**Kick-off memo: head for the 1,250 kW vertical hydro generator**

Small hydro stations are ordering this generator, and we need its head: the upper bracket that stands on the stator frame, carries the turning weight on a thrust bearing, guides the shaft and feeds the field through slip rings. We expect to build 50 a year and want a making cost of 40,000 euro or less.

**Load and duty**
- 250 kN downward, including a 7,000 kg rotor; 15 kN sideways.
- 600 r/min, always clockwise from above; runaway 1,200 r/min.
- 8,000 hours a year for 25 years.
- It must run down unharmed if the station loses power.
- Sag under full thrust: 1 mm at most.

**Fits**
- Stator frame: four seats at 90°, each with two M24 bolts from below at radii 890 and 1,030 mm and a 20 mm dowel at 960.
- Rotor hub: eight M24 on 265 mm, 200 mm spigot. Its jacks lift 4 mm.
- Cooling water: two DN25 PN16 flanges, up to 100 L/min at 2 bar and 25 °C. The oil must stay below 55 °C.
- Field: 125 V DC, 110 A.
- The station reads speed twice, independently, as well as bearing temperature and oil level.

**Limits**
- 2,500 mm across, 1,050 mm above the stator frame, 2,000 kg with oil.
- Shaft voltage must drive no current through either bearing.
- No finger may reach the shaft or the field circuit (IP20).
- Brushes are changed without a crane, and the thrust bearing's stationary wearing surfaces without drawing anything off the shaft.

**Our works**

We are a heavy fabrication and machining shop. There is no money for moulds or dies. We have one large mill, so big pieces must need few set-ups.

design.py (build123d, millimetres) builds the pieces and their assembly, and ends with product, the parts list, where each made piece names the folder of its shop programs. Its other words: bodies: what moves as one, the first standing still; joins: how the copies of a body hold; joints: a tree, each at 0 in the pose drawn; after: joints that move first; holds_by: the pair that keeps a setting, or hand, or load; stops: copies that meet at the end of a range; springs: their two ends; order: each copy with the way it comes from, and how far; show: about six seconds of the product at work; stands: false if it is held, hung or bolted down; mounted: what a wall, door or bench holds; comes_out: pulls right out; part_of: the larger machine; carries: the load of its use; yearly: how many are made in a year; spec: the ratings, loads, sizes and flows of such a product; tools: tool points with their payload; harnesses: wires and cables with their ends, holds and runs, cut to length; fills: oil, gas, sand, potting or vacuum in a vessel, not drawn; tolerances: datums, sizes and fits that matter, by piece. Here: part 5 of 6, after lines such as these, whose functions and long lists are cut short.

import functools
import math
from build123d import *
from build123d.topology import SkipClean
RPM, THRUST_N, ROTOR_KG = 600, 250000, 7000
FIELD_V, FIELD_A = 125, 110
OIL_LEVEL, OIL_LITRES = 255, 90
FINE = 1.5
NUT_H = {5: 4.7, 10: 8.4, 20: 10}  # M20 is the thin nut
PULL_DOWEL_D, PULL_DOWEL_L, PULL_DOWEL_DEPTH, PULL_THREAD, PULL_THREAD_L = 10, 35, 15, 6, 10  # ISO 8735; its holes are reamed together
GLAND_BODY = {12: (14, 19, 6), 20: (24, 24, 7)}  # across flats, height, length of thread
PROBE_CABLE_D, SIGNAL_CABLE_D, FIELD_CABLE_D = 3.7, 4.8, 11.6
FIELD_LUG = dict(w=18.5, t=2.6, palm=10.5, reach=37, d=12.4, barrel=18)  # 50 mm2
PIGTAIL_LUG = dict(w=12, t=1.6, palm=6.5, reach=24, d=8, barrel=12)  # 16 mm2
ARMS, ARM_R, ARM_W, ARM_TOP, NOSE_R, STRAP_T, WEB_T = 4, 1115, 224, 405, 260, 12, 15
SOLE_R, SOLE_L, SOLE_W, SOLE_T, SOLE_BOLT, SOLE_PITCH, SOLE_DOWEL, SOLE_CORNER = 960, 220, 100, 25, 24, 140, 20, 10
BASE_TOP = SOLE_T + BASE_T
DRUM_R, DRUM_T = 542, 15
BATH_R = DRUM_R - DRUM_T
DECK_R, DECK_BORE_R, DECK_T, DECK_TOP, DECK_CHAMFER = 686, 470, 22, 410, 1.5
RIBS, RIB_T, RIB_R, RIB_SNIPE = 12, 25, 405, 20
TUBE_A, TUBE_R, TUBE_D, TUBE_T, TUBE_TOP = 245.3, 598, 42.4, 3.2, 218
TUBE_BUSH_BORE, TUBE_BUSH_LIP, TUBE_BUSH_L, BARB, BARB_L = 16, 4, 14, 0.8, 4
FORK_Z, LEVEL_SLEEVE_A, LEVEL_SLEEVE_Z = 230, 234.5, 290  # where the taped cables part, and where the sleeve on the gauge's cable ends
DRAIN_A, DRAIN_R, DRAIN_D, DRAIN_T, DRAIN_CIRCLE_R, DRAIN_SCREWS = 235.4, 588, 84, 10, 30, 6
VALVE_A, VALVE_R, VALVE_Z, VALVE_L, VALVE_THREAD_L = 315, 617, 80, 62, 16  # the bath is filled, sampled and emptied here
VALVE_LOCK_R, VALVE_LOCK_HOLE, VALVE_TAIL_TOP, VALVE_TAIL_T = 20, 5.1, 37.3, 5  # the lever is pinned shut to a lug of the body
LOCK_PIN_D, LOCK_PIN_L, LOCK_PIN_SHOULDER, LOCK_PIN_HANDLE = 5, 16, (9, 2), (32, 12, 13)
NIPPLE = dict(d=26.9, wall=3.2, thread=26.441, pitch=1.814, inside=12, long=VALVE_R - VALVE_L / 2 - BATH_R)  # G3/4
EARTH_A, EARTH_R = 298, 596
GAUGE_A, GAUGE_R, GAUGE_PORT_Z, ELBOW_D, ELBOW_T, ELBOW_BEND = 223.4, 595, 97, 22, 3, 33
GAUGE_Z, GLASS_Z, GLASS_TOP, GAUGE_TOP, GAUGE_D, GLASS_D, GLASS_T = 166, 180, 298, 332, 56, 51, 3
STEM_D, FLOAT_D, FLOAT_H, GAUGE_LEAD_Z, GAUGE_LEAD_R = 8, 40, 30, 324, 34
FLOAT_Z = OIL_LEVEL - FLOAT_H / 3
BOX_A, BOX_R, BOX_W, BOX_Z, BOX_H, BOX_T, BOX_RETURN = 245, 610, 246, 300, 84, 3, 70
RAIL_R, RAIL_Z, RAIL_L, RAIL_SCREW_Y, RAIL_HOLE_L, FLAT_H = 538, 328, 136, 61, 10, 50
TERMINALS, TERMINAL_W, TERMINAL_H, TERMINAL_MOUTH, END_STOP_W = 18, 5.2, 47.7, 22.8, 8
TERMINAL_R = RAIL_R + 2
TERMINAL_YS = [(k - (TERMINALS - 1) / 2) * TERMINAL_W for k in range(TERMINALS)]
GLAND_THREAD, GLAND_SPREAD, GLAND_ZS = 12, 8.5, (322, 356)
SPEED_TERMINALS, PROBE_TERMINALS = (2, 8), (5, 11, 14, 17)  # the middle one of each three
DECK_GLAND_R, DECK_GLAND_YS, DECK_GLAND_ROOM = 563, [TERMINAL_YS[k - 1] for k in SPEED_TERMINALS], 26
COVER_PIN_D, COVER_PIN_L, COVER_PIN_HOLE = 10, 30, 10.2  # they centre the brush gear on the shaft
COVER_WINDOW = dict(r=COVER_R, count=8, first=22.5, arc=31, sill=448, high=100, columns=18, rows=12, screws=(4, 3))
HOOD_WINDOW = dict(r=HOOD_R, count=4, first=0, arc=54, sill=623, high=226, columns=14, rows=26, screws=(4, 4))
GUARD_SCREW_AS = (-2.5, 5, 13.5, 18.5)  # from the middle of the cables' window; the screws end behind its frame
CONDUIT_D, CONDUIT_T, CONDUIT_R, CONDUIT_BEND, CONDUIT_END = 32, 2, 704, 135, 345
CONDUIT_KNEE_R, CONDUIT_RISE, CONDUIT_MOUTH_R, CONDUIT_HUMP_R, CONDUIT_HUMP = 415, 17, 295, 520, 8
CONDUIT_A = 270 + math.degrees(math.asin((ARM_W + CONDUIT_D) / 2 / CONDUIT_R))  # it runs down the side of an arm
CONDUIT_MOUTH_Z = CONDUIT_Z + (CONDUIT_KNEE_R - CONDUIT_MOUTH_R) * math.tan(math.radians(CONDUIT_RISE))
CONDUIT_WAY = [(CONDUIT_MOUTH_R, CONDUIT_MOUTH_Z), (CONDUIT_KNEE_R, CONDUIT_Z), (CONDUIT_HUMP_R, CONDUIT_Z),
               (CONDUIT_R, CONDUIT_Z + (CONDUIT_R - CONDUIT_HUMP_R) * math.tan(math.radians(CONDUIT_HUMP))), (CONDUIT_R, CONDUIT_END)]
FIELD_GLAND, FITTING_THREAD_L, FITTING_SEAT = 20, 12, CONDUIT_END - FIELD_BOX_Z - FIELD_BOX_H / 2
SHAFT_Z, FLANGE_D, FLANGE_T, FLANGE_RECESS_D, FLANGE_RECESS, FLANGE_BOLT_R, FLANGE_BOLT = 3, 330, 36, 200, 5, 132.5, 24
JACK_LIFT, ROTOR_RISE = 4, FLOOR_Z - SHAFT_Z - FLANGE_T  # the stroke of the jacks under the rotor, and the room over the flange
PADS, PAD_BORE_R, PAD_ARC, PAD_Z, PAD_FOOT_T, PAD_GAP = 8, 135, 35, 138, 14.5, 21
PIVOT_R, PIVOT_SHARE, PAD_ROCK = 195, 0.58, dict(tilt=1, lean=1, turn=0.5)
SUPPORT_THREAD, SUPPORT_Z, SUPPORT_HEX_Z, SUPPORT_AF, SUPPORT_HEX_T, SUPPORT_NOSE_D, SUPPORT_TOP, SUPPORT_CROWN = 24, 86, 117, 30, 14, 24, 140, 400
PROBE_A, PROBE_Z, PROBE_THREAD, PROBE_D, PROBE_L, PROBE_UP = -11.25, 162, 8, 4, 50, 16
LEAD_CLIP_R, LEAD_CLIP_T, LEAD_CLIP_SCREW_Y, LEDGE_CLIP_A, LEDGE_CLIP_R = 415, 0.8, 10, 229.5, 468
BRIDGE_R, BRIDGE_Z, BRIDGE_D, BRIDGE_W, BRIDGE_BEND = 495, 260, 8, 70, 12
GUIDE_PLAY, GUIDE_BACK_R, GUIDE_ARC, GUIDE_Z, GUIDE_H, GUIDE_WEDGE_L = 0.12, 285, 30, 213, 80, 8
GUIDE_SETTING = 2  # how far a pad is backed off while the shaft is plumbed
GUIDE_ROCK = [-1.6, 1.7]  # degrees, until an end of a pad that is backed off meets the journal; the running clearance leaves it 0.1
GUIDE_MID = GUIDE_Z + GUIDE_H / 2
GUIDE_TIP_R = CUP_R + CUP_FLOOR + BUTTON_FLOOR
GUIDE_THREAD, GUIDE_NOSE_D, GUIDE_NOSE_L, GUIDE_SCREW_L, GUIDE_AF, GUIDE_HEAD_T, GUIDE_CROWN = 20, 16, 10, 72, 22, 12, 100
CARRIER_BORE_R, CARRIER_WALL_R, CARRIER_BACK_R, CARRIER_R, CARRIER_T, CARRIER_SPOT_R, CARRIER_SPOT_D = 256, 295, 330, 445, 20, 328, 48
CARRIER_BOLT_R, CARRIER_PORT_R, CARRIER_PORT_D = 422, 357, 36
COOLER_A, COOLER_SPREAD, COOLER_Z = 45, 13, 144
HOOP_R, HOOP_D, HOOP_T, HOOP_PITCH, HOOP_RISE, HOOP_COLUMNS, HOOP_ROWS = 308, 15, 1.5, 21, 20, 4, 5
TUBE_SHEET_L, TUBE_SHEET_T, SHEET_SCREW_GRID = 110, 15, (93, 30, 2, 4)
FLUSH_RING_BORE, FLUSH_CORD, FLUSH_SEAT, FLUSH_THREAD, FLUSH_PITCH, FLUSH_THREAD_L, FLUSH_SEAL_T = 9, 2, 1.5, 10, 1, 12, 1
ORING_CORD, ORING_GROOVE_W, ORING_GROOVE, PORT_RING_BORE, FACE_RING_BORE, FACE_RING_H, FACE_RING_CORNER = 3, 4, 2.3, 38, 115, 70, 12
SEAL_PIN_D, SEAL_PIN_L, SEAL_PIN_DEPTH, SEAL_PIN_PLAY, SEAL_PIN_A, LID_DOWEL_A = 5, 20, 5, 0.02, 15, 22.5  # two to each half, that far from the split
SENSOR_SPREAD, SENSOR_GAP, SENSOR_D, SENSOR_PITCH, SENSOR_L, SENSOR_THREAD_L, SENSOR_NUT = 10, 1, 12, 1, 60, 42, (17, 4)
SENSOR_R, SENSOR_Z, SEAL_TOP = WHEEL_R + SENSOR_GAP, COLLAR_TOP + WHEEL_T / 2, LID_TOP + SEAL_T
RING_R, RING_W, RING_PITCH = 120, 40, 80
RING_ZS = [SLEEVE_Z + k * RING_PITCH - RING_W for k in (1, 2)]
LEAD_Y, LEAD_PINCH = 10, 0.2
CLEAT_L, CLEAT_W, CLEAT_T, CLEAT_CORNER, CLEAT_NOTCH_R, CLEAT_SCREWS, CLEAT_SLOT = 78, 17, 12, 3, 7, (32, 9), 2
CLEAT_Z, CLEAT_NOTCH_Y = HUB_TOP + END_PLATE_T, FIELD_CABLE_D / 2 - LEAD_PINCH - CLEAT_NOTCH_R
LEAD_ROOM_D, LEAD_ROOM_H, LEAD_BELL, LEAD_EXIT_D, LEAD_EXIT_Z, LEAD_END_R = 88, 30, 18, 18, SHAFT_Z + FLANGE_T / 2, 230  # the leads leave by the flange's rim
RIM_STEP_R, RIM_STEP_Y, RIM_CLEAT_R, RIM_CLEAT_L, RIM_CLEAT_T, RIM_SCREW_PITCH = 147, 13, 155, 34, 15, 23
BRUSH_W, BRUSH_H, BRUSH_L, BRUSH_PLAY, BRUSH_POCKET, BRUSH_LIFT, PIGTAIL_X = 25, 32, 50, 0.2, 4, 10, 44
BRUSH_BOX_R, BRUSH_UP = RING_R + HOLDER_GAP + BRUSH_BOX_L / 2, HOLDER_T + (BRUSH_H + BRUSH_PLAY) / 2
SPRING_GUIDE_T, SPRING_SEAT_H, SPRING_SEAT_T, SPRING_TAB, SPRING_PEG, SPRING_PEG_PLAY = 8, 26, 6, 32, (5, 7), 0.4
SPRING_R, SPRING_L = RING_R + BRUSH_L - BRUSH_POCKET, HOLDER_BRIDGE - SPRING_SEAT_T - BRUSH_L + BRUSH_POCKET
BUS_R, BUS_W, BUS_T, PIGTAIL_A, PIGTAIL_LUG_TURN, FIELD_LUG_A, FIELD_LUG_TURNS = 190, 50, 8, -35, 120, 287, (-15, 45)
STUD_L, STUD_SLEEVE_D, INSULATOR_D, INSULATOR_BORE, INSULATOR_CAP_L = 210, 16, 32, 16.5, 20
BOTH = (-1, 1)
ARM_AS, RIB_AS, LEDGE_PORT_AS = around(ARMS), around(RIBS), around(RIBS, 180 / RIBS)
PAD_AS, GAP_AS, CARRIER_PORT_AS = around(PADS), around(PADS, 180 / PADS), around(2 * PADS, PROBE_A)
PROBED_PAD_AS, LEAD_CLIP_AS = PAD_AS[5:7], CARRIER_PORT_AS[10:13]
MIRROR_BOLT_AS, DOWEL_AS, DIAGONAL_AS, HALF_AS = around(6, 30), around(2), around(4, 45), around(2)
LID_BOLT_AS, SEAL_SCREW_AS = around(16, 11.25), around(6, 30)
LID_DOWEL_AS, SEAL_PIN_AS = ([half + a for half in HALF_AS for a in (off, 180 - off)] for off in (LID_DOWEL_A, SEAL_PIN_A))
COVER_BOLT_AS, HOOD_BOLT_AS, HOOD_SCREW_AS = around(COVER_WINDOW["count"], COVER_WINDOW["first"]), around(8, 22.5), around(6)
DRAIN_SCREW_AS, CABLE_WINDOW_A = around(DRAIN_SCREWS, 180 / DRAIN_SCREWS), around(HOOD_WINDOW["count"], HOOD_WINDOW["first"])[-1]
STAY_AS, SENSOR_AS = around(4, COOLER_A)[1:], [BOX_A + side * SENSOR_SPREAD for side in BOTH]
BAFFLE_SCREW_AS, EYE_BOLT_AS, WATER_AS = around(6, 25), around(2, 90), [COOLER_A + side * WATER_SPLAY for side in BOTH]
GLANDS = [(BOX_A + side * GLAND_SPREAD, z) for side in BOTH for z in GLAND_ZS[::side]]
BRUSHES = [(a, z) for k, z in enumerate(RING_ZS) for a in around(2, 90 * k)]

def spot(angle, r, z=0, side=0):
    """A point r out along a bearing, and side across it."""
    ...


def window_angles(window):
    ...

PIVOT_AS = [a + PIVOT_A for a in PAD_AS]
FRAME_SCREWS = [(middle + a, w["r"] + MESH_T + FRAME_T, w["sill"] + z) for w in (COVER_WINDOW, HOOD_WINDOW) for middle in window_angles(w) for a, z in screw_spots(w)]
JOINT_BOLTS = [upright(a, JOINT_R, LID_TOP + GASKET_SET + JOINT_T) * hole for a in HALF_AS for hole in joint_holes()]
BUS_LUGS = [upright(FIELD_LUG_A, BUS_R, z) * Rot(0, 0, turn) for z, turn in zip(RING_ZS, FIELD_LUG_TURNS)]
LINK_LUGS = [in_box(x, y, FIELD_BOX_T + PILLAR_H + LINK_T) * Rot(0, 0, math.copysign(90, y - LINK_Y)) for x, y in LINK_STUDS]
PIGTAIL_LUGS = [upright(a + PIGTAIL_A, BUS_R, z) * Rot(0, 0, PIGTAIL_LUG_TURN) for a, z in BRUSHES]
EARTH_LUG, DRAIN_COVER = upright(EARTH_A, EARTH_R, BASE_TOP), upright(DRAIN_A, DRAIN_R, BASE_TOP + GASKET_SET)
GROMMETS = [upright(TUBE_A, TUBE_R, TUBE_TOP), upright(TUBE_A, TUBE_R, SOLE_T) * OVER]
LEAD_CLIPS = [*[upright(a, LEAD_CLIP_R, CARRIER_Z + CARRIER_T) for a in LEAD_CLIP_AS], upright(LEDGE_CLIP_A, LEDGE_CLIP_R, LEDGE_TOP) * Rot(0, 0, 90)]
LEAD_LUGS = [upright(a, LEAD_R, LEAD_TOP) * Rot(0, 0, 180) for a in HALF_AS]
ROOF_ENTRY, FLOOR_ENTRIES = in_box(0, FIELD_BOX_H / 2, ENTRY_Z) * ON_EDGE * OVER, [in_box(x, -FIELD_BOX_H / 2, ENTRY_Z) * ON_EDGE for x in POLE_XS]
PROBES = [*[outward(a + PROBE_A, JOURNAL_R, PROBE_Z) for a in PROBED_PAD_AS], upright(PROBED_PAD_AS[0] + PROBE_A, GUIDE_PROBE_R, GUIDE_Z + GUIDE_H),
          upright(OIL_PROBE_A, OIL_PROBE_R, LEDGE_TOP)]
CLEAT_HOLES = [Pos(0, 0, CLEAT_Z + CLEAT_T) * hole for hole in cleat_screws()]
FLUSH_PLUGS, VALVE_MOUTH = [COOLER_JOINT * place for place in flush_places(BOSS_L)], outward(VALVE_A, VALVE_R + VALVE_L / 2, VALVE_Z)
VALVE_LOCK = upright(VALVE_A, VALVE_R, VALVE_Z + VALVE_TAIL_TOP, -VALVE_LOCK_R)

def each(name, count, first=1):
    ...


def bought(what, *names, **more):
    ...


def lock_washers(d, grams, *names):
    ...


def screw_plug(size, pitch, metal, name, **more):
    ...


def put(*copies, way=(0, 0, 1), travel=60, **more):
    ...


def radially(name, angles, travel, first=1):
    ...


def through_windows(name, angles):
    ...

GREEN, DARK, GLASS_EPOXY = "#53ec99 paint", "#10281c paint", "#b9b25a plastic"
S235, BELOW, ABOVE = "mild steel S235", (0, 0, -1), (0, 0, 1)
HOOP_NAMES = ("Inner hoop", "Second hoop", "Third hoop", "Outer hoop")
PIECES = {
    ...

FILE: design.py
    **screw_plug("M30x1.5", FINE, "steel", "Filler plug", material=S235, finish="zinc steel", grams=96),
    **screw_plug("G3/4", NIPPLE["pitch"], "steel", "Valve plug", material=S235, finish="zinc steel", grams=80),
    **screw_plug("M10x1", FLUSH_PITCH, "brass", "Water drain plug", material="brass", finish="brass", grams=8),
    **bought("ball lock pin 5 x 10, T handle, all stainless", "Valve lock pin", material="stainless steel", finish="stainless", grams=38),
    **bought("flat sealing ring DIN 7603 27 x 32 x 2, copper, for G3/4", "Valve sealing ring", material="copper", finish="copper", grams=4),
    **bought("flat sealing ring DIN 7603 10 x 14 x 1, copper, for M10", "Drain sealing ring", material="copper", finish="copper", grams=0.6),
    **bought("flat sealing ring DIN 7603 30 x 36 x 2, copper, for M30", "Port sealing ring", material="copper", finish="copper", grams=5),
    **bought("flat sealing ring DIN 7603 20 x 26 x 1.5, copper, for M20", "Gauge sealing ring", material="copper", finish="copper", grams=3),
    **bought("parallel key DIN6885 A 40 x 22 x 125, steel C45", "Collar key", material="steel C45", finish="bright steel", grams=800),
    **bought("parallel key DIN6885 A 28 x 16 x 100, steel C45", "Hub key", material="steel C45", finish="bright steel", grams=330),
    **bought(f"ORING {PORT_RING_BORE}x{ORING_CORD}", "Port O-ring", material="rubber NBR"),
    **bought(f"NBR O-ring, bore {FACE_RING_BORE}, cord {ORING_CORD}, laid in an oblong groove", "Face O-ring", material="rubber NBR", finish="black rubber", grams=3.3),
    **bought(f"ORING {FLUSH_RING_BORE}x{FLUSH_CORD}", "Drain O-ring", material="rubber NBR"),
    **bought(f"ROD M10x{STUD_L}", "Brush stud"),
    **bought(f"ISO2338 {COVER_PIN_D}x{COVER_PIN_L}", "Cover pin"),
    **bought(f"ISO2338 {SEAL_PIN_D}x{SEAL_PIN_L}", "Labyrinth pin"),
    **bought(f"dowel pin with internal thread ISO 8735, {PULL_DOWEL_D} x {PULL_DOWEL_L}, hardened", "Carrier dowel", "Lid dowel", material="steel",
             finish="bright steel", grams=19),
    **bought("ISO10642 M6x20", "Drain screw", finish=GREEN),
    **bought("ISO10642 M4x8", "Frame screw", finish=GREEN),
    **bought("ISO7045 M5x8", "Rail screw"),
    **bought("ISO7045 M5x10", "Lead clip screw"),
    **bought("ISO7045 M5x10", "Clip screw", finish=GREEN),
    **bought("ISO7045 M5x12", "Field cover screw", finish=GREEN),
    **bought("ISO7045 M6x12", "Terminal cover screw", finish=GREEN),
    **bought("ISO10642 M5x10", "Hood lid screw", finish=GREEN),

    **bought("ISO4762 M4x8", "Guard screw"),
    **bought("ISO4762 M4x10", "Box screw"),
    **bought("ISO4762 M5x12", "Stand screw"),
    **bought("ISO4762 M5x20", "Cleat screw"),
    **bought("ISO4762 M5x40", "Rim screw"),
    **bought("ISO4762 M6x12", "Holder screw"),
    **bought("ISO4762 M6x25", "Seal screw"),
    **bought("ISO4762 M6x30", "Sheet screw"),
    **bought("ISO4762 M8x20", "Lock plate screw", "Stay screw"),
    **bought("ISO4762 M8x80", "Baffle screw"),
    **bought("ISO4762 M10x30", "End plate screw"),
    **bought("ISO4762 M10x40", "Lock ring screw"),
    **bought("ISO4762 M12x35", "Wheel screw"),
    **bought("ISO4762 M12x40", "Seat screw"),
    **bought("ISO4762 M12x120", "Mirror screw"),
    **bought("ISO4762 M12x200", "Header screw"),
    **bought("ISO4017 M6x10", "Pigtail bolt"),
    **bought("ISO4017 M6x16", "Joint bolt"),
    **bought("ISO4017 M8x16", "Field box bolt"),
    **bought("ISO4017 M8x20", "Lead bolt", "Hood bolt"),
    **bought("ISO4017 M8x25", "Keeper bolt"),
    **bought("ISO4017 M10x16", "Pillar bolt"),
    **bought("ISO4017 M10x20", "Earth bolt"),
    **bought("ISO4017 M10x25", "Lid bolt", "Lug bolt", "Link bolt"),
    **bought("ISO4017 M12x35", "Cover bolt"),
    **bought("ISO4017 M16x45", "Carrier bolt"),
    **bought("ISO4032 M5", "Lip nut", finish="bright steel"),
    **bought("ISO4032 M10", "Stud nut", "Lug nut"),
    **bought("ISO4035 M20x1.5", "Guide locknut"),
    **bought("ISO7089 M4", "Guard washer"),
    **bought("ISO7089 M5", "Cleat washer"),
    **bought("ISO7089 M8", "Lock plate washer", "Stay washer", "Keeper washer", "Lead washer"),
    **bought("ISO7089 M10", "Earth washer", "Stud washer", "Lug washer", "Link washer"),
    **bought("ISO7089 M12", "Mirror washer"),
    **lock_washers(6, 0.9, "Holder lock washer", "Pigtail lock washer", "Joint lock washer", "Sheet lock washer"),
    **lock_washers(8, 1.7, *[f"{name} lock washer" for name in ("Lead", "Hood", "Box", "Support", "Baffle", "Stay", "Keeper")]),
    **lock_washers(10, 2.6, *[f"{name} lock washer" for name in ("Stud", "Lug", "Link", "Earth", "Collar", "Hub", "Lid", "Pillar")]),
    **lock_washers(12, 3.9, "Mirror lock washer", "Wheel lock washer", "Cover lock washer", "Header lock washer"),
    **lock_washers(16, 9, "Carrier lock washer"),
}

ROTOR = ["Shaft-1", "Collar key-1", "Thrust collar-1", "Mirror disc-1", "Insulating shim-1", *each("Mirror dowel", 2), *each("Bolt bush", 6),
         *each("Mirror washer", 6), *each("Mirror screw", 6), *each("Lock ring half", 2), *each("Lock ring screw", 4), "Hub key-1", "Ring hub-1", "Ring sleeve-1",
         *each("Ring spacer", 2), "Lower slip ring-1", "Upper slip ring-1", "Stud tube-1", "Long lead stud-1", "Short lead stud-1", *each("Lead washer", 2),
         *each("Lead lock washer", 2), *each("Lead bolt", 2), "End plate-1", *each("End plate screw", 4), *each("Lead cleat", 2), *each("Lead lug", 2),
         "Toothed wheel-1", *each("Wheel screw", 2), *each("Wheel lock washer", 2), *each("Mirror lock washer", 6), *each("Collar lock washer", 4),
         *each("Hub lock washer", 4), *each("Cleat washer", 8), *each("Cleat screw", 4), *each("Rim cleat", 4), *each("Rim screw", 4)]
ARM_NOS, PAD_NOS, BRUSH_NOS = range(1, ARMS + 1), range(1, PADS + 1), range(1, len(BRUSHES) + 1)
HOOPS, STAYS = [copy for name in HOOP_NAMES for copy in each(name, HOOP_ROWS)], each("Cooler stay", len(STAY_AS))
PROBE_COPIES = each("Probe", 2) + each("Long probe", 2)

JOINS = [
    # MAG fillet welds, oil-tight round the bath; TIG on the stainless pipes, and with 309L filler round their boss
    ["Cover shell-1", "Cover foot-1", "weld"], ["Cover shell-1", "Cover top-1", "weld"], ["Hood shell-1", "Hood foot-1", "weld"], ["Hood shell-1", "Hood rim-1", "weld"],
    *[[f"Water pipe-{k}", other, "weld"] for k in (1, 2) for other in ("Water boss-1", f"Water flange-{k}")],
    *[["Drum-1", other, "weld"] for other in ("Base ring-1", "Deck-1", "Bath floor-1", "Ledge-1", "Gauge elbow-1", "Water boss-1", *each("Cover post", 2))],
    *[[f"Arm foot-{k}", other, "weld"] for k in ARM_NOS for other in ("Base ring-1", f"Arm flange-{k}", f"Sole-{k}")],
    *[[f"Arm flange-{k}", "Deck-1", "weld"] for k in ARM_NOS],
    *[[f"Arm web-{k}", other, "weld"] for k in ARM_NOS
      for other in ("Drum-1", "Base ring-1", "Deck-1", f"Arm foot-{k}", f"Arm flange-{k}", *each("Hole ring", 2, 2 * k - 1))],
    *[[rib, other, "weld"] for rib in each("Rib", RIBS) for other in ("Bath floor-1", "Drum-1", "Ledge-1")],
    ["Standpipe-1", "Bath floor-1", "weld"], ["Splash ring-1", "Standpipe-1", "weld"], ["Drain pipe-1", "Bath floor-1", "weld"], ["Drain pipe-1", "Base ring-1", "weld"],
    ["Air grille-1", "Base ring-1", "weld"], ["Wire tube-1", "Base ring-1", "weld"], ["Gauge socket-1", "Gauge elbow-1", "weld"], ["Oil nipple-1", "Drum-1", "weld"],
    *[[bridge, "Drum-1", "weld"] for bridge in each("Lead bridge", 2)],  # a fillet right round each foot
    *[[standoff, f"Arm web-{ARMS}", "weld"] for standoff in each("Box standoff", 4)],
    *[[nut, "Field box-1", "weld"] for nut in each("Lip nut", 4)],
    # The hoops are silver-brazed by torch, not soft-soldered
    *[[tube, other, "solder"] for tube in HOOPS for other in each("Tube sheet", 2) + STAYS],
    # The white metal is cast on the hot, tinned steel, and alloys with the tin
    *[[f"{kind} lining-{k}", f"{kind} pad-{k}", "overmould"] for kind in ("Thrust", "Guide") for k in PAD_NOS],  # cast on the tinned steel
    # Shrunk and pressed
    ["Thrust collar-1", "Shaft-1", "press"], ["Ring sleeve-1", "Ring hub-1", "press"], ["Lower slip ring-1", "Ring sleeve-1", "press"],
    ["Upper slip ring-1", "Ring sleeve-1", "press"], ["Stud tube-1", "Upper slip ring-1", "press"],
    ["Tube grommet-1", "Wire tube-1", "press"], *[[dowel, "Mirror disc-1", "press"] for dowel in each("Mirror dowel", 2)],
    ["Tube grommet-2", "Base ring-1", "press"], *[[pin, "Deck-1", "press"] for pin in each("Cover pin", 2)],
    *[[dowel, "Ledge-1", "press"] for dowel in each("Carrier dowel", 2)], *[[dowel, "Deck-1", "press"] for dowel in each("Lid dowel", 4)],
    *[[f"Labyrinth pin-{k}", f"Labyrinth half-{1 + (a < 180)}", "press"] for k, a in enumerate(SEAL_PIN_AS, 1)],
    *[[f"{inner}-{k}", f"{outer}-{k}", "press"] for k in PAD_NOS
      for inner, outer in (("Support disc", "Thrust pad"), ("Insulating cup", "Guide pad"), ("Guide button", "Insulating cup"))],
    *[[stop, "Terminal rail-1", "clamp"] for stop in each("End stop", 2)],
    ["Conduit clip-1", "Field conduit-1", "clamp"], ["Conduit fitting-1", "Field conduit-1", "clamp"],
    *[[seal, "Lid half-1", "glue"] for seal in each("Split seal", 2)],
]


def brush_deck(level):
    """One bus ring with its two holders, built on the bench."""
    first, steps = 2 * level - 1, [put(f"Bus ring-{level}")]
    for k in (first, first + 1):
        back = spot(BRUSHES[k - 1][0], 1)
        steps += [{"group": f"spring {k}", "steps": [put(f"Brush spring-{k}"), put(f"Spring guide-{k}", way=back)]},
                  {"group": f"holder {k}", "steps": [put(f"Brush holder-{k}"), put(f"Brush box-{k}"), put(*each("Box screw", 4, 4 * k - 3), way=BELOW),
                                                     {"put": [f"@spring {k}"], "path": [spot(BRUSHES[k - 1][0], -SPRING_PEG[0] - 1), (0, 0, 60)]},
                                                     put(f"Brush-{k}", way=spot(BRUSHES[k - 1][0], -1))]},
                  put(f"@holder {k}")]
    steps += [put(*each("Holder lock washer", 4, 2 * first - 1)), put(*each("Holder screw", 4, 2 * first - 1)),
              put(*each("Pigtail lug", 2, first)), put(*each("Pigtail lock washer", 2, first)), put(*each("Pigtail bolt", 2, first))]
    return [{"group": f"brush ring {level}", "steps": steps}, put(*each("Insulator", 4, 2 * first - 1), travel=220), put(f"@brush ring {level}", travel=240)]


def rim_clamp(pole, a):
    """The cleat of one rotor lead in the flange's rim."""
    first, across = 2 * pole - 1, spot(a + 90, 1)
    return [*[put(cleat, way=across, travel=100) for cleat in each("Rim cleat", 2, first)],
            put(*each("Cleat washer", 2, len(CLEAT_HOLES) + first), way=across, travel=100), put(*each("Rim screw", 2, first), way=across, travel=120)]


def bus_joint(level):
    """A field cable's lug is bolted to its ring through the open window."""
    over, under = [(0, 0, 40), spot(FIELD_LUG_A, 150)], [(0, 0, -15), spot(CABLE_WINDOW_A - 20, 150)]
    return [{"put": [f"{name}-{level}"], "path": path}
            for name, path in (("Bus lug", over), ("Lug washer", over), ("Lug bolt", over), ("Lug lock washer", under), ("Lug nut", under))]


def guard_screws(*nos):
    """They are handed in through the window, and driven outward with an angled key."""
    return [{"put": [f"Guard {name}-{k}"], "path": [spot(CABLE_WINDOW_A + GUARD_SCREW_AS[k - 1], -15), (0, 0, 100), spot(CABLE_WINDOW_A, 150)]}
            for name in ("washer", "screw") for k in nos]


def link_joints(first):
    """Two lugs are crimped on their cables in the open field box, and only then bolted down."""
    return [put(*each(f"Link {name}", 2, first), way=OFF_WEB) for name in ("lug", "washer", "lock washer", "bolt")]


ACROSS_BOX, OFF_WEB, TO_WEB = spot(BOX_A + 90, 1), (1, 0, 0), (-1, 0, 0)
OFF_FLANKS = [spot(COOLER_A + side * (COOLER_SPREAD + 90), 1) for side in BOTH]
# Screws without a lock washer, and all that pass through the bath's lid, go in with thread-locking sealant
ORDER = [
    put("Drum-1"), put("Bath floor-1", way=BELOW), put("Standpipe-1", travel=350), put("Splash ring-1", travel=120), put(*each("Rib", RIBS), travel=310),
    put("Ledge-1", travel=220), put("Base ring-1", way=BELOW), put("Drain pipe-1", way=BELOW), *radially("Cover post", [BOX_A] * 2, 60),
    put("Gauge elbow-1", way=spot(GAUGE_A, 1), travel=120), put(*each("Lead bridge", 2), travel=180), put("Wire tube-1"), put("Deck-1"),
    *radially("Arm foot", ARM_AS, 60), *radially("Arm web", ARM_AS, 580), *radially("Arm flange", ARM_AS, 450), put(*each("Sole", ARMS), way=BELOW),
    *radially("Hole ring", [a + 90 * s for a in ARM_AS for s in BOTH], 120),
    # The bracket is stress-relieved as a whole before its finished fittings are welded on; it is then machined and painted
    *[{"group": f"water pipe {k}", "steps": [put(f"Water pipe-{k}"), put(f"Water flange-{k}", way=spot(a, 1))]} for k, a in enumerate(WATER_AS, 1)],
    put("Water boss-1", way=spot(COOLER_A, 1), travel=180), *[put(f"@water pipe {k}", way=spot(a, 1)) for k, a in enumerate(WATER_AS, 1)],
    put("Gauge socket-1"), put("Oil nipple-1", way=spot(VALVE_A, 1)), put(*each("Box standoff", 4), way=OFF_WEB, travel=120),
    put("Air grille-1", way=BELOW),

    put("Bearing seat-1", travel=340), put(*each("Seat screw", PADS)), put(*each("Support screw", PADS)),
    *[step for k in PAD_NOS for step in (
        {"group": f"thrust pad {k}", "steps": [put(f"Thrust pad-{k}"), put(f"Thrust lining-{k}"), put(f"Support disc-{k}", way=BELOW)]},
        put(f"@thrust pad {k}", travel=280))],
    put(*each("Pad stop", PADS)),

    # Disc and collar are clocked true, bolted up and reamed together for the dowels; they are marked as a pair, and parted again for grinding
    {"group": "collar", "steps": [put("Mirror disc-1"), put(*each("Mirror dowel", 2)), put("Insulating shim-1"), put("Thrust collar-1"),
                                  put(*each("Bolt bush", 6), travel=100), put(*each("Mirror washer", 6)), put(*each("Mirror lock washer", 6)),
                                  put(*each("Mirror screw", 6), travel=130)]},
    # The rotor leads are drawn into the lying shaft, and clamped in its flange's rim
    {"group": "shaft", "steps": [put("Shaft-1"), put("Collar key-1", way=(1, 0, 0)), *[step for k, a in enumerate(HALF_AS, 1) for step in rim_clamp(k, a)]]},
    # In the station the shaft stands on its rotor, and the bracket is lowered over it
    put("@shaft", way=BELOW, travel=800), put("@collar", travel=640), *radially("Lock ring half", HALF_AS, 100),
    put(*each("Collar lock washer", 4)), put(*each("Lock ring screw", 4)),

    # The shaft is plumbed and the pads' loads are evened out, with a spanner laid on the seat between two stops; for each reading the carrier and its pads
    # are set in to centre the collar. Only then do the forks go on
    *radially("Lock plate", PIVOT_AS, 80), put(*each("Lock plate washer", PADS)), put(*each("Support lock washer", PADS)), put(*each("Lock plate screw", PADS)),
    *radially("Probe", [a + PROBE_A for a in PROBED_PAD_AS], 60),
    {"group": "cooler", "steps": [
        put("Tube sheet-2"), put(*HOOPS, way=spot(COOLER_A + COOLER_SPREAD + 90, 1), travel=TUBE_SHEET_T + 2),
        *[put(stay, travel=120, turn={"at": (0, 0, 0), "axis": ABOVE, "angle": (COOLER_A - a) % 360})
          for stay, a in zip(STAYS, STAY_AS)],  # slid round the hoops from their open ends
        put("Tube sheet-1", way=spot(COOLER_A - COOLER_SPREAD + 90, 1), travel=TUBE_SHEET_T + 2),  # brazed on a jig of the header's shape
        {"group": "header", "steps": [put("Cooler header-1"), *[put(f"{name} gasket-1", way=way) for name, way in zip(("Inlet", "Return"), OFF_FLANKS)]]},
        put("@header", way=spot(COOLER_A, 1), travel=130),
        *[{"put": each("Sheet lock washer", 8, 8 * k + 1), "path": [way, (0, 0, 150)]} for k, way in enumerate(OFF_FLANKS)],
        *[put(*each("Sheet screw", 8, 8 * k + 1), way=way, travel=32) for k, way in enumerate(OFF_FLANKS)],
        put(*each("Port O-ring", 2), *each("Drain O-ring", 2), "Face O-ring-1", way=spot(COOLER_A, 1), travel=10)]},
    # The cooler is tried at 7.5 bar on the bench, lowered over the collar and drawn against the boss; its stays are screwed down where they then stand
    {"put": ["@cooler"], "path": [spot(COOLER_A, -3), (0, 0, 730)]},
    put(*each("Header lock washer", 2), way=spot(COOLER_A, 1)), put(*each("Header screw", 2), way=spot(COOLER_A, 1), travel=210),
    *[{"put": [f"{name}-{k}"], "path": [spot(COOLER_A, 15), (0, 0, -20), spot(COOLER_A + 90 * side, 150), spot(COOLER_A, 250)]}
      for name in ("Drain sealing ring", "Water drain plug") for k, side in enumerate(BOTH, 1)],
    *[put(*each(f"Stay {name}", len(STAYS))) for name in ("washer", "lock washer", "screw")],
    put(*each("Baffle spacer", len(BAFFLE_SCREW_AS)), travel=340), put("Oil baffle-1", travel=670),
    put(*each("Baffle lock washer", len(BAFFLE_SCREW_AS))), put(*each("Baffle screw", len(BAFFLE_SCREW_AS)), travel=90),

    put("Guide carrier-1", travel=620), put(*each("Carrier lock washer", PADS)), put(*each("Carrier bolt", PADS)),
    put(*each("Carrier dowel", 2)), put("Pad rest-1", travel=600),
    *[step for k, a in enumerate(PAD_AS, 1) for step in (
        {"group": f"guide pad {k}", "steps": [put(f"Guide pad-{k}"), put(f"Guide lining-{k}", way=spot(a, -1)),
                                              put(f"Insulating cup-{k}", way=spot(a, 1)), put(f"Guide button-{k}", way=spot(a, 1))]},
        put(f"@guide pad {k}", travel=200),
        {"group": f"guide screw {k}", "steps": [put(f"Guide screw-{k}"), put(f"Guide locknut-{k}", way=spot(a, -1), travel=70)]},
        put(f"@guide screw {k}", way=spot(a, 1)))],
    put("Pad keeper-1", travel=520), put(*each("Keeper washer", PADS)), put(*each("Keeper lock washer", PADS)), put(*each("Keeper bolt", PADS)),
    put(*each("Long probe", 2)), {"put": each("Lead clip", len(LEAD_CLIPS)), "path": [(0, 0, 100), spot(LEDGE_CLIP_A, -20), (0, 0, 120)]},
    put(*each("Lead clip screw", len(LEAD_CLIPS))),

    put("Terminal rail-1", way=spot(BOX_A, 1)), put(*each("Rail screw", 2), way=spot(BOX_A, 1)),
    *[{"put": [name], "path": [spot(BOX_A + 90, RAIL_L / 2 + END_STOP_W - y), spot(BOX_A, 150)]}
      for name, y in zip(["End stop-1", *each("Terminal", TERMINALS), "End stop-2"], [TERMINAL_YS[0] - TERMINAL_W, *TERMINAL_YS, TERMINAL_YS[-1] + TERMINAL_W])],
    *radially("Gland", [a for a, z in GLANDS], 30), put("Tube grommet-1", travel=20), put("Tube grommet-2", way=BELOW, travel=20),
    put("Gauge sealing ring-1"), put("Gauge body-1", "Gauge glass-1", "Gauge float-1", travel=20),
    put("Drain gasket-1"), put("Drain cover-1"), put(*each("Drain screw", DRAIN_SCREWS)),
    *[put(f"Earth {name}-1") for name in ("lug", "washer", "lock washer", "bolt")],
    put("Valve body-1", "Valve handle-1", way=spot(VALVE_A, 1)), put("Valve lock pin-1"),
    put("Valve sealing ring-1", way=spot(VALVE_A, 1)), put("Valve plug-1", way=spot(VALVE_A, 1)),
    {"group": "field box", "steps": [put("Field box-1"), put(*each("Lip nut", 4), way=TO_WEB), put(*each("Link pillar", 4), way=OFF_WEB, travel=100),
                                     put(*each("Pillar lock washer", 4), way=TO_WEB), put(*each("Pillar bolt", 4), way=TO_WEB),
                                     put("Conduit fitting-1"), put("Conduit locknut-1", way=BELOW, travel=20),
                                     put(*each("Field gland", 2), way=BELOW), put(*each("Gland locknut", 2), travel=20)]},
    put("@field box", way=OFF_WEB), put(*each("Box lock washer", 4), way=OFF_WEB, travel=120), put(*each("Field box bolt", 4), way=OFF_WEB, travel=120),
    put(*each("Field link", 2), way=OFF_WEB), *link_joints(3),

    put("Lid gasket-1", travel=400), {"group": "lid half", "steps": [put("Lid half-1"), put(*each("Split seal", 2), way=(0, -1, 0))]},
    put("@lid half", way=(0, 1, 0), travel=160), put("Lid half-2", way=(0, -1, 0), travel=160),
    put(*each("Lid dowel", 4)), put(*each("Lid lock washer", len(LID_BOLT_AS))), put(*each("Lid bolt", len(LID_BOLT_AS))),
    put(*each("Joint gasket", 2)), put(*each("Joint strap", 2)), put(*each("Joint lock washer", len(JOINT_BOLTS))), put(*each("Joint bolt", len(JOINT_BOLTS))),
    # The labyrinth is centred on the collar with feelers, screwed down, and reamed together with the lid for the pins.
    # The lid's holes are then eased, so that the pins come away with the labyrinth's halves
    *radially("Labyrinth half", [a - 90 for a in HALF_AS], 160), put(*each("Seal screw", len(SEAL_SCREW_AS))), put(*each("Labyrinth pin", 4)),
    put(*each("Port sealing ring", 2)), put("Filler plug-1", "Breather-1"),
    put("Toothed wheel-1", travel=360), put(*each("Wheel lock washer", 2)), put(*each("Wheel screw", 2)),
    *[{"group": f"pickup {k}",
       "steps": [put(f"Speed sensor-{k}"), *[put(name, way=spot(a, -1)) for name in (f"Sensor nut-{2 * k - 1}", f"Sensor stand-{k}", f"Sensor nut-{2 * k}")]]}
      for k, a in enumerate(SENSOR_AS, 1)],
    put(*each("Deck gland", 2)), put("@pickup 1"), put("@pickup 2"), put(*each("Stand screw", 4)),
    put("Terminal cover-1", way=spot(BOX_A, 1), travel=150), put(*each("Terminal cover screw", 2), way=spot(BOX_A, 1)),
    {"group": "cover", "steps": [put("Cover foot-1"), put("Cover shell-1"), put("Cover top-1")]},
    put(*each("Cover pin", 2)), put("@cover", travel=400), *through_windows("Cover lock washer", COVER_BOLT_AS), *through_windows("Cover bolt", COVER_BOLT_AS),

    {"group": "slip rings", "steps": [put("Ring hub-1"), *[put(name, travel=200) for name in (
        "Ring sleeve-1", "Ring spacer-1", "Lower slip ring-1", "Ring spacer-2", "Upper slip ring-1", "Stud tube-1", "Long lead stud-1", "Short lead stud-1")]]},
    put("Hub key-1", way=(1, 0, 0)), put("@slip rings", travel=200),
    put("End plate-1"), put(*each("Hub lock washer", 4)), put(*each("End plate screw", 4)),
    put(*each("Lead lug", 2)), put(*each("Lead washer", 2)), put(*each("Lead lock washer", 2)), put(*each("Lead bolt", 2)),
    *[{"put": [f"Lead cleat-{k}"], "path": [(0, 0, 20), spot(a + 90, 80)]} for k, a in enumerate(HALF_AS, 1)],
    put(*each("Cleat washer", 4)), put(*each("Cleat screw", 4)),
    put(*each("Brush stud", 4)), put(*each("Stud sleeve", 4), travel=220), *brush_deck(1), *brush_deck(2),
    put(*each("Insulator cap", 4)), put(*each("Stud washer", 4)), put(*each("Stud lock washer", 4)), put(*each("Stud nut", 4)),

    {"group": "hood", "steps": [put("Hood shell-1"), put("Hood foot-1", way=BELOW), put("Hood rim-1"), put("Guard cheek-1", way=spot(CONDUIT_A, -1)),
                                *guard_screws(3, 4)]},
    put("@hood", travel=300), *through_windows("Hood lock washer", HOOD_BOLT_AS), *through_windows("Hood bolt", HOOD_BOLT_AS),
    # The field cables come with their bus lugs crimped on. The guard closes on them; screen, frame and conduit go on over their bare far ends
    *bus_joint(1), *bus_joint(2),
    {"put": ["Cable guard-1"], "path": [spot(CONDUIT_A, -6), spot(CABLE_WINDOW_A - 90, 30), (0, 0, 40), spot(CABLE_WINDOW_A, 100)]}, *guard_screws(1, 2),
    *radially("Cover screen", window_angles(COVER_WINDOW), 100), *radially("Cover frame", window_angles(COVER_WINDOW), 100),
    *radially("Hood screen", window_angles(HOOD_WINDOW)[:-1], 60), put("Notched screen-1", way=spot(CABLE_WINDOW_A, 1)),
    *radially("Hood frame", window_angles(HOOD_WINDOW), 60), *radially("Frame screw", [a for a, r, z in FRAME_SCREWS], 15),
    put("Field conduit-1"), put("Conduit clip-1"), put(*each("Clip screw", 2)), *link_joints(1),
    put("Field cover-1", way=OFF_WEB, travel=110), put(*each("Field cover screw", 4), way=OFF_WEB),
    put("Hood lid-1"), put(*each("Hood lid screw", len(HOOD_SCREW_AS))),
]

# Supplies and loads
# Field, 125 V DC 110 A from the station's exciter, with its breaker and fuses: glands and links of the field box, two 50 mm2 cables in the conduit,
#   bus rings, 16 mm2 pigtails, brushes, slip rings, lead studs, two 50 mm2 leads down the shaft's bore to the poles.
# Speed, 24 V DC 20 mA from the governor, and apart from it from the overspeed relay: each sensor's screened cable through the deck to three terminals
#   of its own on the rail, then down the wire tube.
# Temperatures, 1 mA from the station's monitor: four three-wire Pt100 through glands to the terminals, then screened cables down the wire tube.
# Oil level, 24 V DC 0.1 A from the station's controller: high and low contacts, one white cable down the wire tube.
# Earth: the station's 50 mm2 conductor to a bare spot on the base ring. Covers and boxes are bonded through their bolts, the cables' screens at the station.


def conduit_points():
    with BuildLine() as way:
        FilletPolyline(*CONDUIT_WAY, radius=CONDUIT_BEND)
    points = sorted((way.wire() @ (k / 16) for k in range(1, 16)), key=lambda p: p.Y - p.X)
    return [spot(CONDUIT_A, p.X, p.Y) for p in points]


def lug_end(lug, place, on, size=FIELD_LUG, **more):
    """The cable leaves the barrel of a lug, which is crimped on before it is bolted down."""
    return {"on": on, "drawn": lug, "by": "ferrule", "at": tuple((place * Pos(size["reach"], 0, size["d"] / 2)).position),
            "out": tuple(place.x_axis.direction), **more}


def exciter_cable(k, net):
    x, y, z = FLOOR_ENTRIES[k - 1].position
    return {"name": f"Exciter cable {net}", "after": "Link lug-3",
            "ends": {"exciter": {"by": "open", "at": (x, y, 0), "out": ABOVE},
                     "link": lug_end(f"Link lug-{k + 2}", LINK_LUGS[k + 1], f"Field link-{k}", fitted_in_place=True)},
            "holds": {"gland": {"by": f"Field gland-{k}", "at": (x, y, z - GLAND_BODY[FIELD_GLAND][1] / 2), "along": ABOVE}},
            "runs": [["exciter", 63, "gland", 55, "link"]],
            "wires": [[net, "exciter.1", "link.1", "50 mm2 black flex", FIELD_A]]}


def earth_cable():
    return {"name": "Earth cable", "after": "Earth bolt-1",
            "ends": {"station": {"by": "open", "at": spot(EARTH_A, EARTH_R + FIELD_LUG["reach"] + BASE_TOP + FIELD_LUG["d"] / 2), "out": ABOVE},
                     "bracket": lug_end("Earth lug-1", EARTH_LUG, "Earth bolt-1")},
            "runs": [["station", 70, "bracket"]],
            "wires": [["PE", "station.1", "bracket.1", "50 mm2 green-yellow flex"]]}


def field_cables():
    slope = math.tan(math.radians(CONDUIT_RISE))
    return {"name": "Field cables", "after": "Lug nut-2",
            "ends": {**{f"link{k}": lug_end(f"Link lug-{k}", LINK_LUGS[k - 1], f"Field link-{k}", fitted_in_place=True, after="Link lug-1") for k in (1, 2)},
                     **{f"bus{k}": lug_end(f"Bus lug-{k}", BUS_LUGS[k - 1], f"Bus ring-{k}") for k in (1, 2)}},
            "holds": {"roof": {"by": "Conduit fitting-1", "at": tuple(ROOF_ENTRY.position), "along": ABOVE, "after": "Field conduit-1"},
                      "mouth": {"by": "Field conduit-1", "at": spot(CONDUIT_A, CONDUIT_MOUTH_R + 2, CONDUIT_MOUTH_Z - 2 * slope), "along": spot(CONDUIT_A, -1, slope),
                                "after": "Field conduit-1"}},
            "runs": [["link1", 94, "roof"], ["link2", 94, "roof"],
                     {"via": ["roof", 625, *conduit_points(), "mouth"], "in": "Field conduit-1"},
                     ["mouth", 85, "bus1"],
                     ["mouth", 230, spot(286, 240, 668), spot(297, 243, 695), spot(302, 243, 730), "bus2"]],
            "wires": [[net, f"link{k}.1", f"bus{k}.1", "50 mm2 black flex", FIELD_A] for k, net in enumerate(POLES, 1)]}


def pigtail(k, a, z):
    level = RING_ZS.index(z) + 1
    return {"name": f"Pigtail {k}", "after": f"Pigtail bolt-{k}",
            "ends": {"brush": {"on": f"Brush-{k}", "by": "lead", "at": spot(a, RING_R + PIGTAIL_X, z + BRUSH_UP, -BRUSH_W / 2), "out": spot(a - 90, 1)},
                     "bus": lug_end(f"Pigtail lug-{k}", PIGTAIL_LUGS[k - 1], f"Bus ring-{level}", PIGTAIL_LUG)},
            "runs": [["brush", 80, "bus"]],
            "wires": [[POLES[level - 1], "brush.1", "bus.1", "16 mm2 black flex", FIELD_A / 2]]}


def rotor_lead(pole, net):
    """Down the bore and out through the flange's rim, from where it goes on along the rotor's spider."""
    a, stud = HALF_AS[pole - 1], ("Long lead stud-1", "Short lead stud-1")[pole - 1]
    bend = [spot(a, r, z) for r, z in ((LEAD_Y, 60), (20, 32), (50, LEAD_EXIT_Z))]
    return {"name": f"Rotor lead {net}", "after": "Collar key-1",
            "ends": {"stud": lug_end(f"Lead lug-{pole}", LEAD_LUGS[pole - 1], stud, fitted_in_place=True, after="Lead lug-1"),
                     "poles": {"by": "open", "body": "rotor", "at": spot(a, LEAD_END_R, LEAD_EXIT_Z), "out": spot(a, -1)}},
            "holds": {"top": {"by": "Lead cleat-2", "at": spot(a, LEAD_Y, CLEAT_Z + CLEAT_T / 2), "along": BELOW, "after": "Lead cleat-2"},
                      "rim": {"by": f"Rim cleat-{2 * pole}", "at": spot(a, RIM_CLEAT_R, LEAD_EXIT_Z), "along": spot(a, 1), "after": f"Rim cleat-{2 * pole}"}},
            "runs": [["stud", 90, "top", 927, *bend, "rim", LEAD_END_R - RIM_CLEAT_R, "poles"]],
            "wires": [[net, "stud.1", "poles.1", "50 mm2 black flex", FIELD_A]]}


def terminal_end(k, side):
    """Terminal k and its two neighbours: side 1 is their upper row of mouths, -1 the lower."""
    return {"on": f"Terminal-{k}", "by": "ferrule", "out": (0, 0, side), "row": ACROSS_BOX, "pitch": TERMINAL_W,
            "at": spot(BOX_A, TERMINAL_R + TERMINAL_MOUTH, RAIL_Z + side * TERMINAL_H / 2, TERMINAL_YS[k - 1])}


def speed_cores(k, first, second):
    return [[f"N{k}{net}", str(a), str(b), colour, 0.02] for (net, colour), a, b in zip((("+", "brown"), ("-", "blue"), ("", "black")), first, second)]


def speed_cable(k, long):
    a, y = SENSOR_AS[k - 1], DECK_GLAND_YS[k - 1]
    return {"name": f"Speed cable {k}", "after": "Stand screw-1",
            "ends": {"sensor": {"on": f"Speed sensor-{k}", "by": "M12 4", "at": spot(a, SENSOR_R + SENSOR_L, SENSOR_Z), "out": spot(a, 1), "row": ABOVE,
                                "keyed": "label"},
                     "terminals": {**terminal_end(SPEED_TERMINALS[k - 1], 1), "fitted_in_place": True}},
            "holds": {"gland": {"by": f"Deck gland-{k}", "at": spot(BOX_A, DECK_GLAND_R, DECK_TOP + GLAND_BODY[GLAND_THREAD][1] / 2, y), "along": BELOW}},
            "runs": [["sensor", long, "gland", 63, "terminals"]],
            "cables": [{"kind": "3x0.25 screened cable", "d": SIGNAL_CABLE_D, "from": "sensor", "to": "terminals", "cores": speed_cores(k, (1, 3, 4), (1, 2, 3))}]}


def probe_cores(k):
    return [[f"T{k}{core}", str(pin), str(pin), colour, 0.001] for pin, (core, colour) in enumerate((("a", "white"), ("b", "red"), ("c", "red")), 1)]


def probe_lead(k, probe, clips, side, lengths, points=()):
    """From a probe, by its clips on carrier and ledge, up one side of a bridge and through gland k to its three terminals."""
    head, (a, z) = PROBES[probe - 1] * Pos(0, 0, PROBE_UP), GLANDS[k - 1]
    holds = {"gland": {"by": f"Gland-{k}", "at": spot(a, DRUM_R + GLAND_BODY[GLAND_THREAD][1] / 2, z), "along": spot(a, 1)},
             "bridge": {"tie": f"Lead bridge-{(k + 1) // 2}", "at": spot(a, BRIDGE_R, BRIDGE_Z + BRIDGE_BEND, side * (BRIDGE_D + PROBE_CABLE_D) / 2), "along": ABOVE}}
    start = ["probe", lengths[0], *points]
    for clip, onward in zip(clips, lengths[1:]):
        place = LEAD_CLIPS[clip - 1] * Pos(0, 0, PROBE_CABLE_D / 2)
        holds[f"clip{clip}"] = {"by": f"Lead clip-{clip}", "at": tuple(place.position), "along": tuple(place.x_axis.direction)}
        start += [f"clip{clip}", onward]
    return {"name": f"Probe lead {k}", "after": "Gland-4",
            "ends": {"probe": {"on": PROBE_COPIES[probe - 1], "by": "lead", "at": tuple(head.position), "out": tuple(head.z_axis.direction)},
                     "terminals": {**terminal_end(PROBE_TERMINALS[k - 1], 1), "fitted_in_place": True}},
            "holds": holds,
            "runs": [[*start, "bridge", lengths[-2], spot(a, BATH_R - 10, z), "gland", lengths[-1], "terminals"]],
            "cables": [{"kind": "3x0.25 PTFE cable", "d": PROBE_CABLE_D, "from": "probe", "to": "terminals", "cores": probe_cores(k)}]}


def over_cooler(a):
    """A thrust pad's lead goes over the hoops and up through the carrier."""
    return [spot(a + PROBE_A, r, z) for r, z in ((286, 178), (303, 195), (338, 196), (CARRIER_PORT_R, 212), (CARRIER_PORT_R + 20, 226))]


def station_cables():
    nos = range(1, len(GLANDS) + 1)
    return {"name": "Station cables", "after": "Gauge body-1",
            "ends": {**{f"{name}{k}": terminal_end(at, -1) for name, row in (("speed", SPEED_TERMINALS), ("probe", PROBE_TERMINALS)) for k, at in enumerate(row, 1)},
                     "gauge": {"on": "Gauge body-1", "by": "screw", "at": spot(GAUGE_A, GAUGE_R, GAUGE_LEAD_Z, GAUGE_LEAD_R), "out": spot(GAUGE_A + 90, 1),
                               "row": ABOVE, "pitch": 2},
                     "station": {"by": "open", "at": spot(TUBE_A, TUBE_R, SOLE_T - 2 * TUBE_BUSH_LIP), "out": ABOVE, "pitch": 1.5}},
            "holds": {**{name: {"by": f"Tube grommet-{k}", "at": tuple(place.position), "along": BELOW}
                         for k, (name, place) in enumerate(zip(("mouth", "foot"), GROMMETS), 1)},
                      "fork": {"at": spot(TUBE_A, TUBE_R, FORK_Z), "along": BELOW},
                      "sleeve": {"at": spot(LEVEL_SLEEVE_A, TUBE_R, LEVEL_SLEEVE_Z), "along": spot(LEVEL_SLEEVE_A + 90, 1, -0.25)}},
            "runs": [["speed1", 96, "fork"], ["speed2", 82, "fork"], *[[f"probe{k}", long, "fork"] for k, long in zip(nos, (87, 82, 87, 96))],
                     ["gauge", 92, "sleeve"],
                     {"via": ["sleeve", 150, spot(242.5, TUBE_R, 278), "fork"], "cover": "violet sleeve"},
                     {"via": ["fork", FORK_Z - TUBE_TOP, "mouth"], "cover": "tape"},
                     ["mouth", TUBE_TOP - SOLE_T, "foot", 2 * TUBE_BUSH_LIP, "station"]],
            "cables": [*[{"kind": "3x0.25 screened cable", "d": SIGNAL_CABLE_D, "from": f"probe{k}", "to": "station",
                          "cores": [[net, pin, str(3 * k - 3 + int(pin)), colour, amps] for net, pin, _, colour, amps in probe_cores(k)]} for k in nos],
                       *[{"kind": "3x0.25 screened cable", "d": SIGNAL_CABLE_D, "from": f"speed{k}", "to": "station", "cores": speed_cores(k, (1, 2, 3), pins)}
                         for k, pins in ((1, (16, 17, 18)), (2, (19, 20, 21)))],
                       {"kind": "3x0.25 white cable", "d": SIGNAL_CABLE_D, "from": "gauge", "to": "station",
                        "cores": [["+24V", "1", "13", "brown", 0.1], ["LOW", "2", "14", "black", 0.1], ["HIGH", "3", "15", "grey", 0.1]]}]}


POLES = ("F+", "F-")
HARNESSES = [
    *map(exciter_cable, (1, 2), POLES), field_cables(), *[pigtail(k, a, z) for k, (a, z) in enumerate(BRUSHES, 1)], *map(rotor_lead, (1, 2), POLES),
    probe_lead(1, probe=3, clips=[2], side=1, lengths=(262, 112, 126, 95), points=[spot(218, 300, 340), spot(229, 345, 310), spot(236, 375, 235)]),
    probe_lead(2, probe=1, clips=[1, 4], side=-1, lengths=(184, 150, 100, 95, 149), points=over_cooler(PROBED_PAD_AS[0])),
    probe_lead(3, probe=2, clips=[3], side=-1, lengths=(184, 124, 95, 115), points=over_cooler(PROBED_PAD_AS[1])),
    probe_lead(4, probe=4, clips=[], side=1, lengths=(115, 126, 80)),
    speed_cable(1, 350), speed_cable(2, 360), station_cables(), earth_cable(),
]

def guide_joints(k, a):
    """A guide pad rocks on the dome of its screw. With locknut and screw backed off it slides out on its rest, and then has all of its rock."""
    radial = {"at": spot(a, GUIDE_TIP_R, GUIDE_MID), "axis": spot(a, 1)}
    unlocked, backed_off = {f"guide lock {k}": 180}, {f"guide setting {k}": 360 * GUIDE_SETTING / FINE}
    right_out, to_head = CARRIER_BACK_R - GUIDE_TIP_R, GUIDE_TIP_R + GUIDE_SCREW_L - CARRIER_SPOT_R - NUT_H[GUIDE_THREAD]
    return [{"name": f"guide setting {k}", "type": "screw", "on": "frame", "moves": f"guide screw {k}", **radial, "pitch": FINE,
             "range": [0, 360 * right_out / FINE], "comes_out": True, "after": unlocked, "holds_by": [f"Guide locknut-{k}", "Guide carrier-1"]},
            {"name": f"guide lock {k}", "type": "screw", "on": f"guide screw {k}", "moves": f"guide locknut {k}", **radial, "pitch": FINE,
             "range": [0, 360 * to_head / FINE]},
            {"name": f"guide pad {k} pivot", "type": "turn-slide", "on": "frame", "moves": f"guide pad {k}", **radial, "about": ABOVE,
             "range": {"slide": [-GUIDE_PLAY, GUIDE_SETTING], "turn": GUIDE_ROCK}, "holds_by": "load",
             "after": {**unlocked, **backed_off, f"guide pad {k} pivot.slide": GUIDE_SETTING}}]


def tried(share):
    """Thrust pads tilted and brushes lifted by a share of their travel."""
    return {**{f"thrust pad {k} pivot.tilt": share * PAD_ROCK["tilt"] for k in PAD_NOS}, **{f"brush lift {k}": share * BRUSH_LIFT for k in BRUSH_NOS}}


VALVE_FREED = {"valve lock": LOCK_PIN_L - VALVE_TAIL_T, "outlet plug": 10 * 360}  # the pin is drawn clear of the lug, the plug is unscrewed
product = {
    "name": "Vertical hydro turbine generator: upper bracket with thrust bearing and slip rings",
    "part_of": "vertical hydro generator",
    "yearly": 50,  # of this frame size
    "pieces": PIECES,
    "bodies": {"frame": ["Drum-1"], "rotor": ROTOR, "float": ["Gauge float-1"], "valve handle": ["Valve handle-1"],
               "valve lock pin": ["Valve lock pin-1"], "valve plug": ["Valve plug-1"],
               **{f"brush {k}": [f"Brush-{k}"] for k in BRUSH_NOS},
               **{f"thrust pad {k}": [f"Thrust pad-{k}", f"Thrust lining-{k}", f"Support disc-{k}",
                                      *[f"Probe-{n}" for n, at in enumerate(PROBED_PAD_AS, 1) if at == a]]
                  for k, a in enumerate(PAD_AS, 1)},
               **{f"guide pad {k}": [f"Guide pad-{k}", f"Guide lining-{k}", f"Insulating cup-{k}", f"Guide button-{k}",
                                     *(["Long probe-1"] if a == PROBED_PAD_AS[0] else [])]
                  for k, a in enumerate(PAD_AS, 1)},
               **{f"guide {part} {k}": [f"Guide {part}-{k}"] for k in PAD_NOS for part in ("screw", "locknut")}},
    "joins": JOINS,
    "tolerances": {"together": [["Lid half", "Labyrinth half"], ["Thrust collar", "Mirror disc"]]},
    "joints": [
        # The turbine turns the shaft through the rotor's hub, and the jacks under the rotor lift it off the pads: this assembly has no motor
        {"name": "shaft", "type": "turn-slide", "on": "frame", "moves": "rotor", "at": [0, 0, GUIDE_MID], "axis": ABOVE, "range": [0, ROTOR_RISE], "holds_by": "load"},
        # Running, the oil film leaves a thrust pad 0.01 degrees; with the rotor jacked it rocks to its stops
        # Its support screw is set by up to 2 either way at erection and then locked, and counts as part of the frame
        *[{"name": f"thrust pad {k} pivot", "type": "ball", "on": "frame", "moves": f"thrust pad {k}", "at": spot(a, PIVOT_R, SUPPORT_TOP), "axis": ABOVE,
           "range": {way: [-angle, angle] for way, angle in PAD_ROCK.items()}, "after": {"shaft.slide": JACK_LIFT}, "holds_by": "load"}
          for k, a in enumerate(PIVOT_AS, 1)],
        *[joint for k, a in enumerate(PAD_AS, 1) for joint in guide_joints(k, a)],
        {"name": "oil level", "type": "slide", "on": "frame", "moves": "float", "at": spot(GAUGE_A, GAUGE_R, OIL_LEVEL), "axis": ABOVE,
         "range": [GLASS_Z - FLOAT_Z, GLASS_TOP - FLOAT_H - FLOAT_Z], "holds_by": "load"},
        {"name": "oil valve", "type": "hinge", "on": "frame", "moves": "valve handle", "at": spot(VALVE_A, VALVE_R, VALVE_Z), "axis": BELOW, "range": [0, 90],
         "holds_by": ["Valve handle-1", "Valve body-1"], "after": {"valve lock": VALVE_FREED["valve lock"]}},
        # The lever turns only with its pin drawn, and no oil leaves until the plug has made way for a hose
        {"name": "valve lock", "type": "slide", "on": "valve handle", "moves": "valve lock pin", "at": tuple(VALVE_LOCK.position), "axis": ABOVE,
         "range": [0, VALVE_FREED["valve lock"]], "comes_out": True},
        {"name": "outlet plug", "type": "screw", "on": "frame", "moves": "valve plug", "at": tuple(VALVE_MOUTH.position), "axis": spot(VALVE_A, 1),
         "pitch": NIPPLE["pitch"], "range": [0, VALVE_FREED["outlet plug"]], "comes_out": True},
        *[{"name": f"brush lift {k}", "type": "slide", "on": "frame", "moves": f"brush {k}", "at": spot(a, BRUSH_BOX_R, z + BRUSH_UP),
           "axis": spot(a, 1), "range": [0, BRUSH_LIFT]} for k, (a, z) in enumerate(BRUSHES, 1)],
    ],
    "stops": [{"joint": "shaft.slide", "at": 0, "between": ["Mirror disc-1", "Thrust lining-1"]},  # the oil film spreads the load over all eight pads
              {"joint": "shaft.slide", "at": ROTOR_RISE, "between": ["Shaft-1", "Bath floor-1"]},
              *[{"joint": f"brush lift {k}", "at": at, "between": [f"Brush-{k}", other]} for k, (a, z) in enumerate(BRUSHES, 1)
                for at, other in ((0, ("Lower slip ring-1", "Upper slip ring-1")[RING_ZS.index(z)]), (BRUSH_LIFT, f"Spring guide-{k}"))]],
    "springs": [{"copy": f"Brush spring-{k}", "from": [f"brush {k}", spot(a, SPRING_R, z + BRUSH_UP)],
                 "to": ["frame", spot(a, SPRING_R + SPRING_L, z + BRUSH_UP)]} for k, (a, z) in enumerate(BRUSHES, 1)],
    "tools": [{"on": "Shaft-1", "at": [0, 0, SHAFT_Z], "payload_kg": ROTOR_KG}],
    "carries": [{"on": ["Shaft-1"], "newtons": THRUST_N}],
    "fills": [{"in": "Bath floor-1", "of": "mineral oil", "litres": OIL_LITRES}],
    "stands": False,
    "mounted": each("Sole", ARMS),
    "harnesses": HARNESSES,
    "order": ORDER,
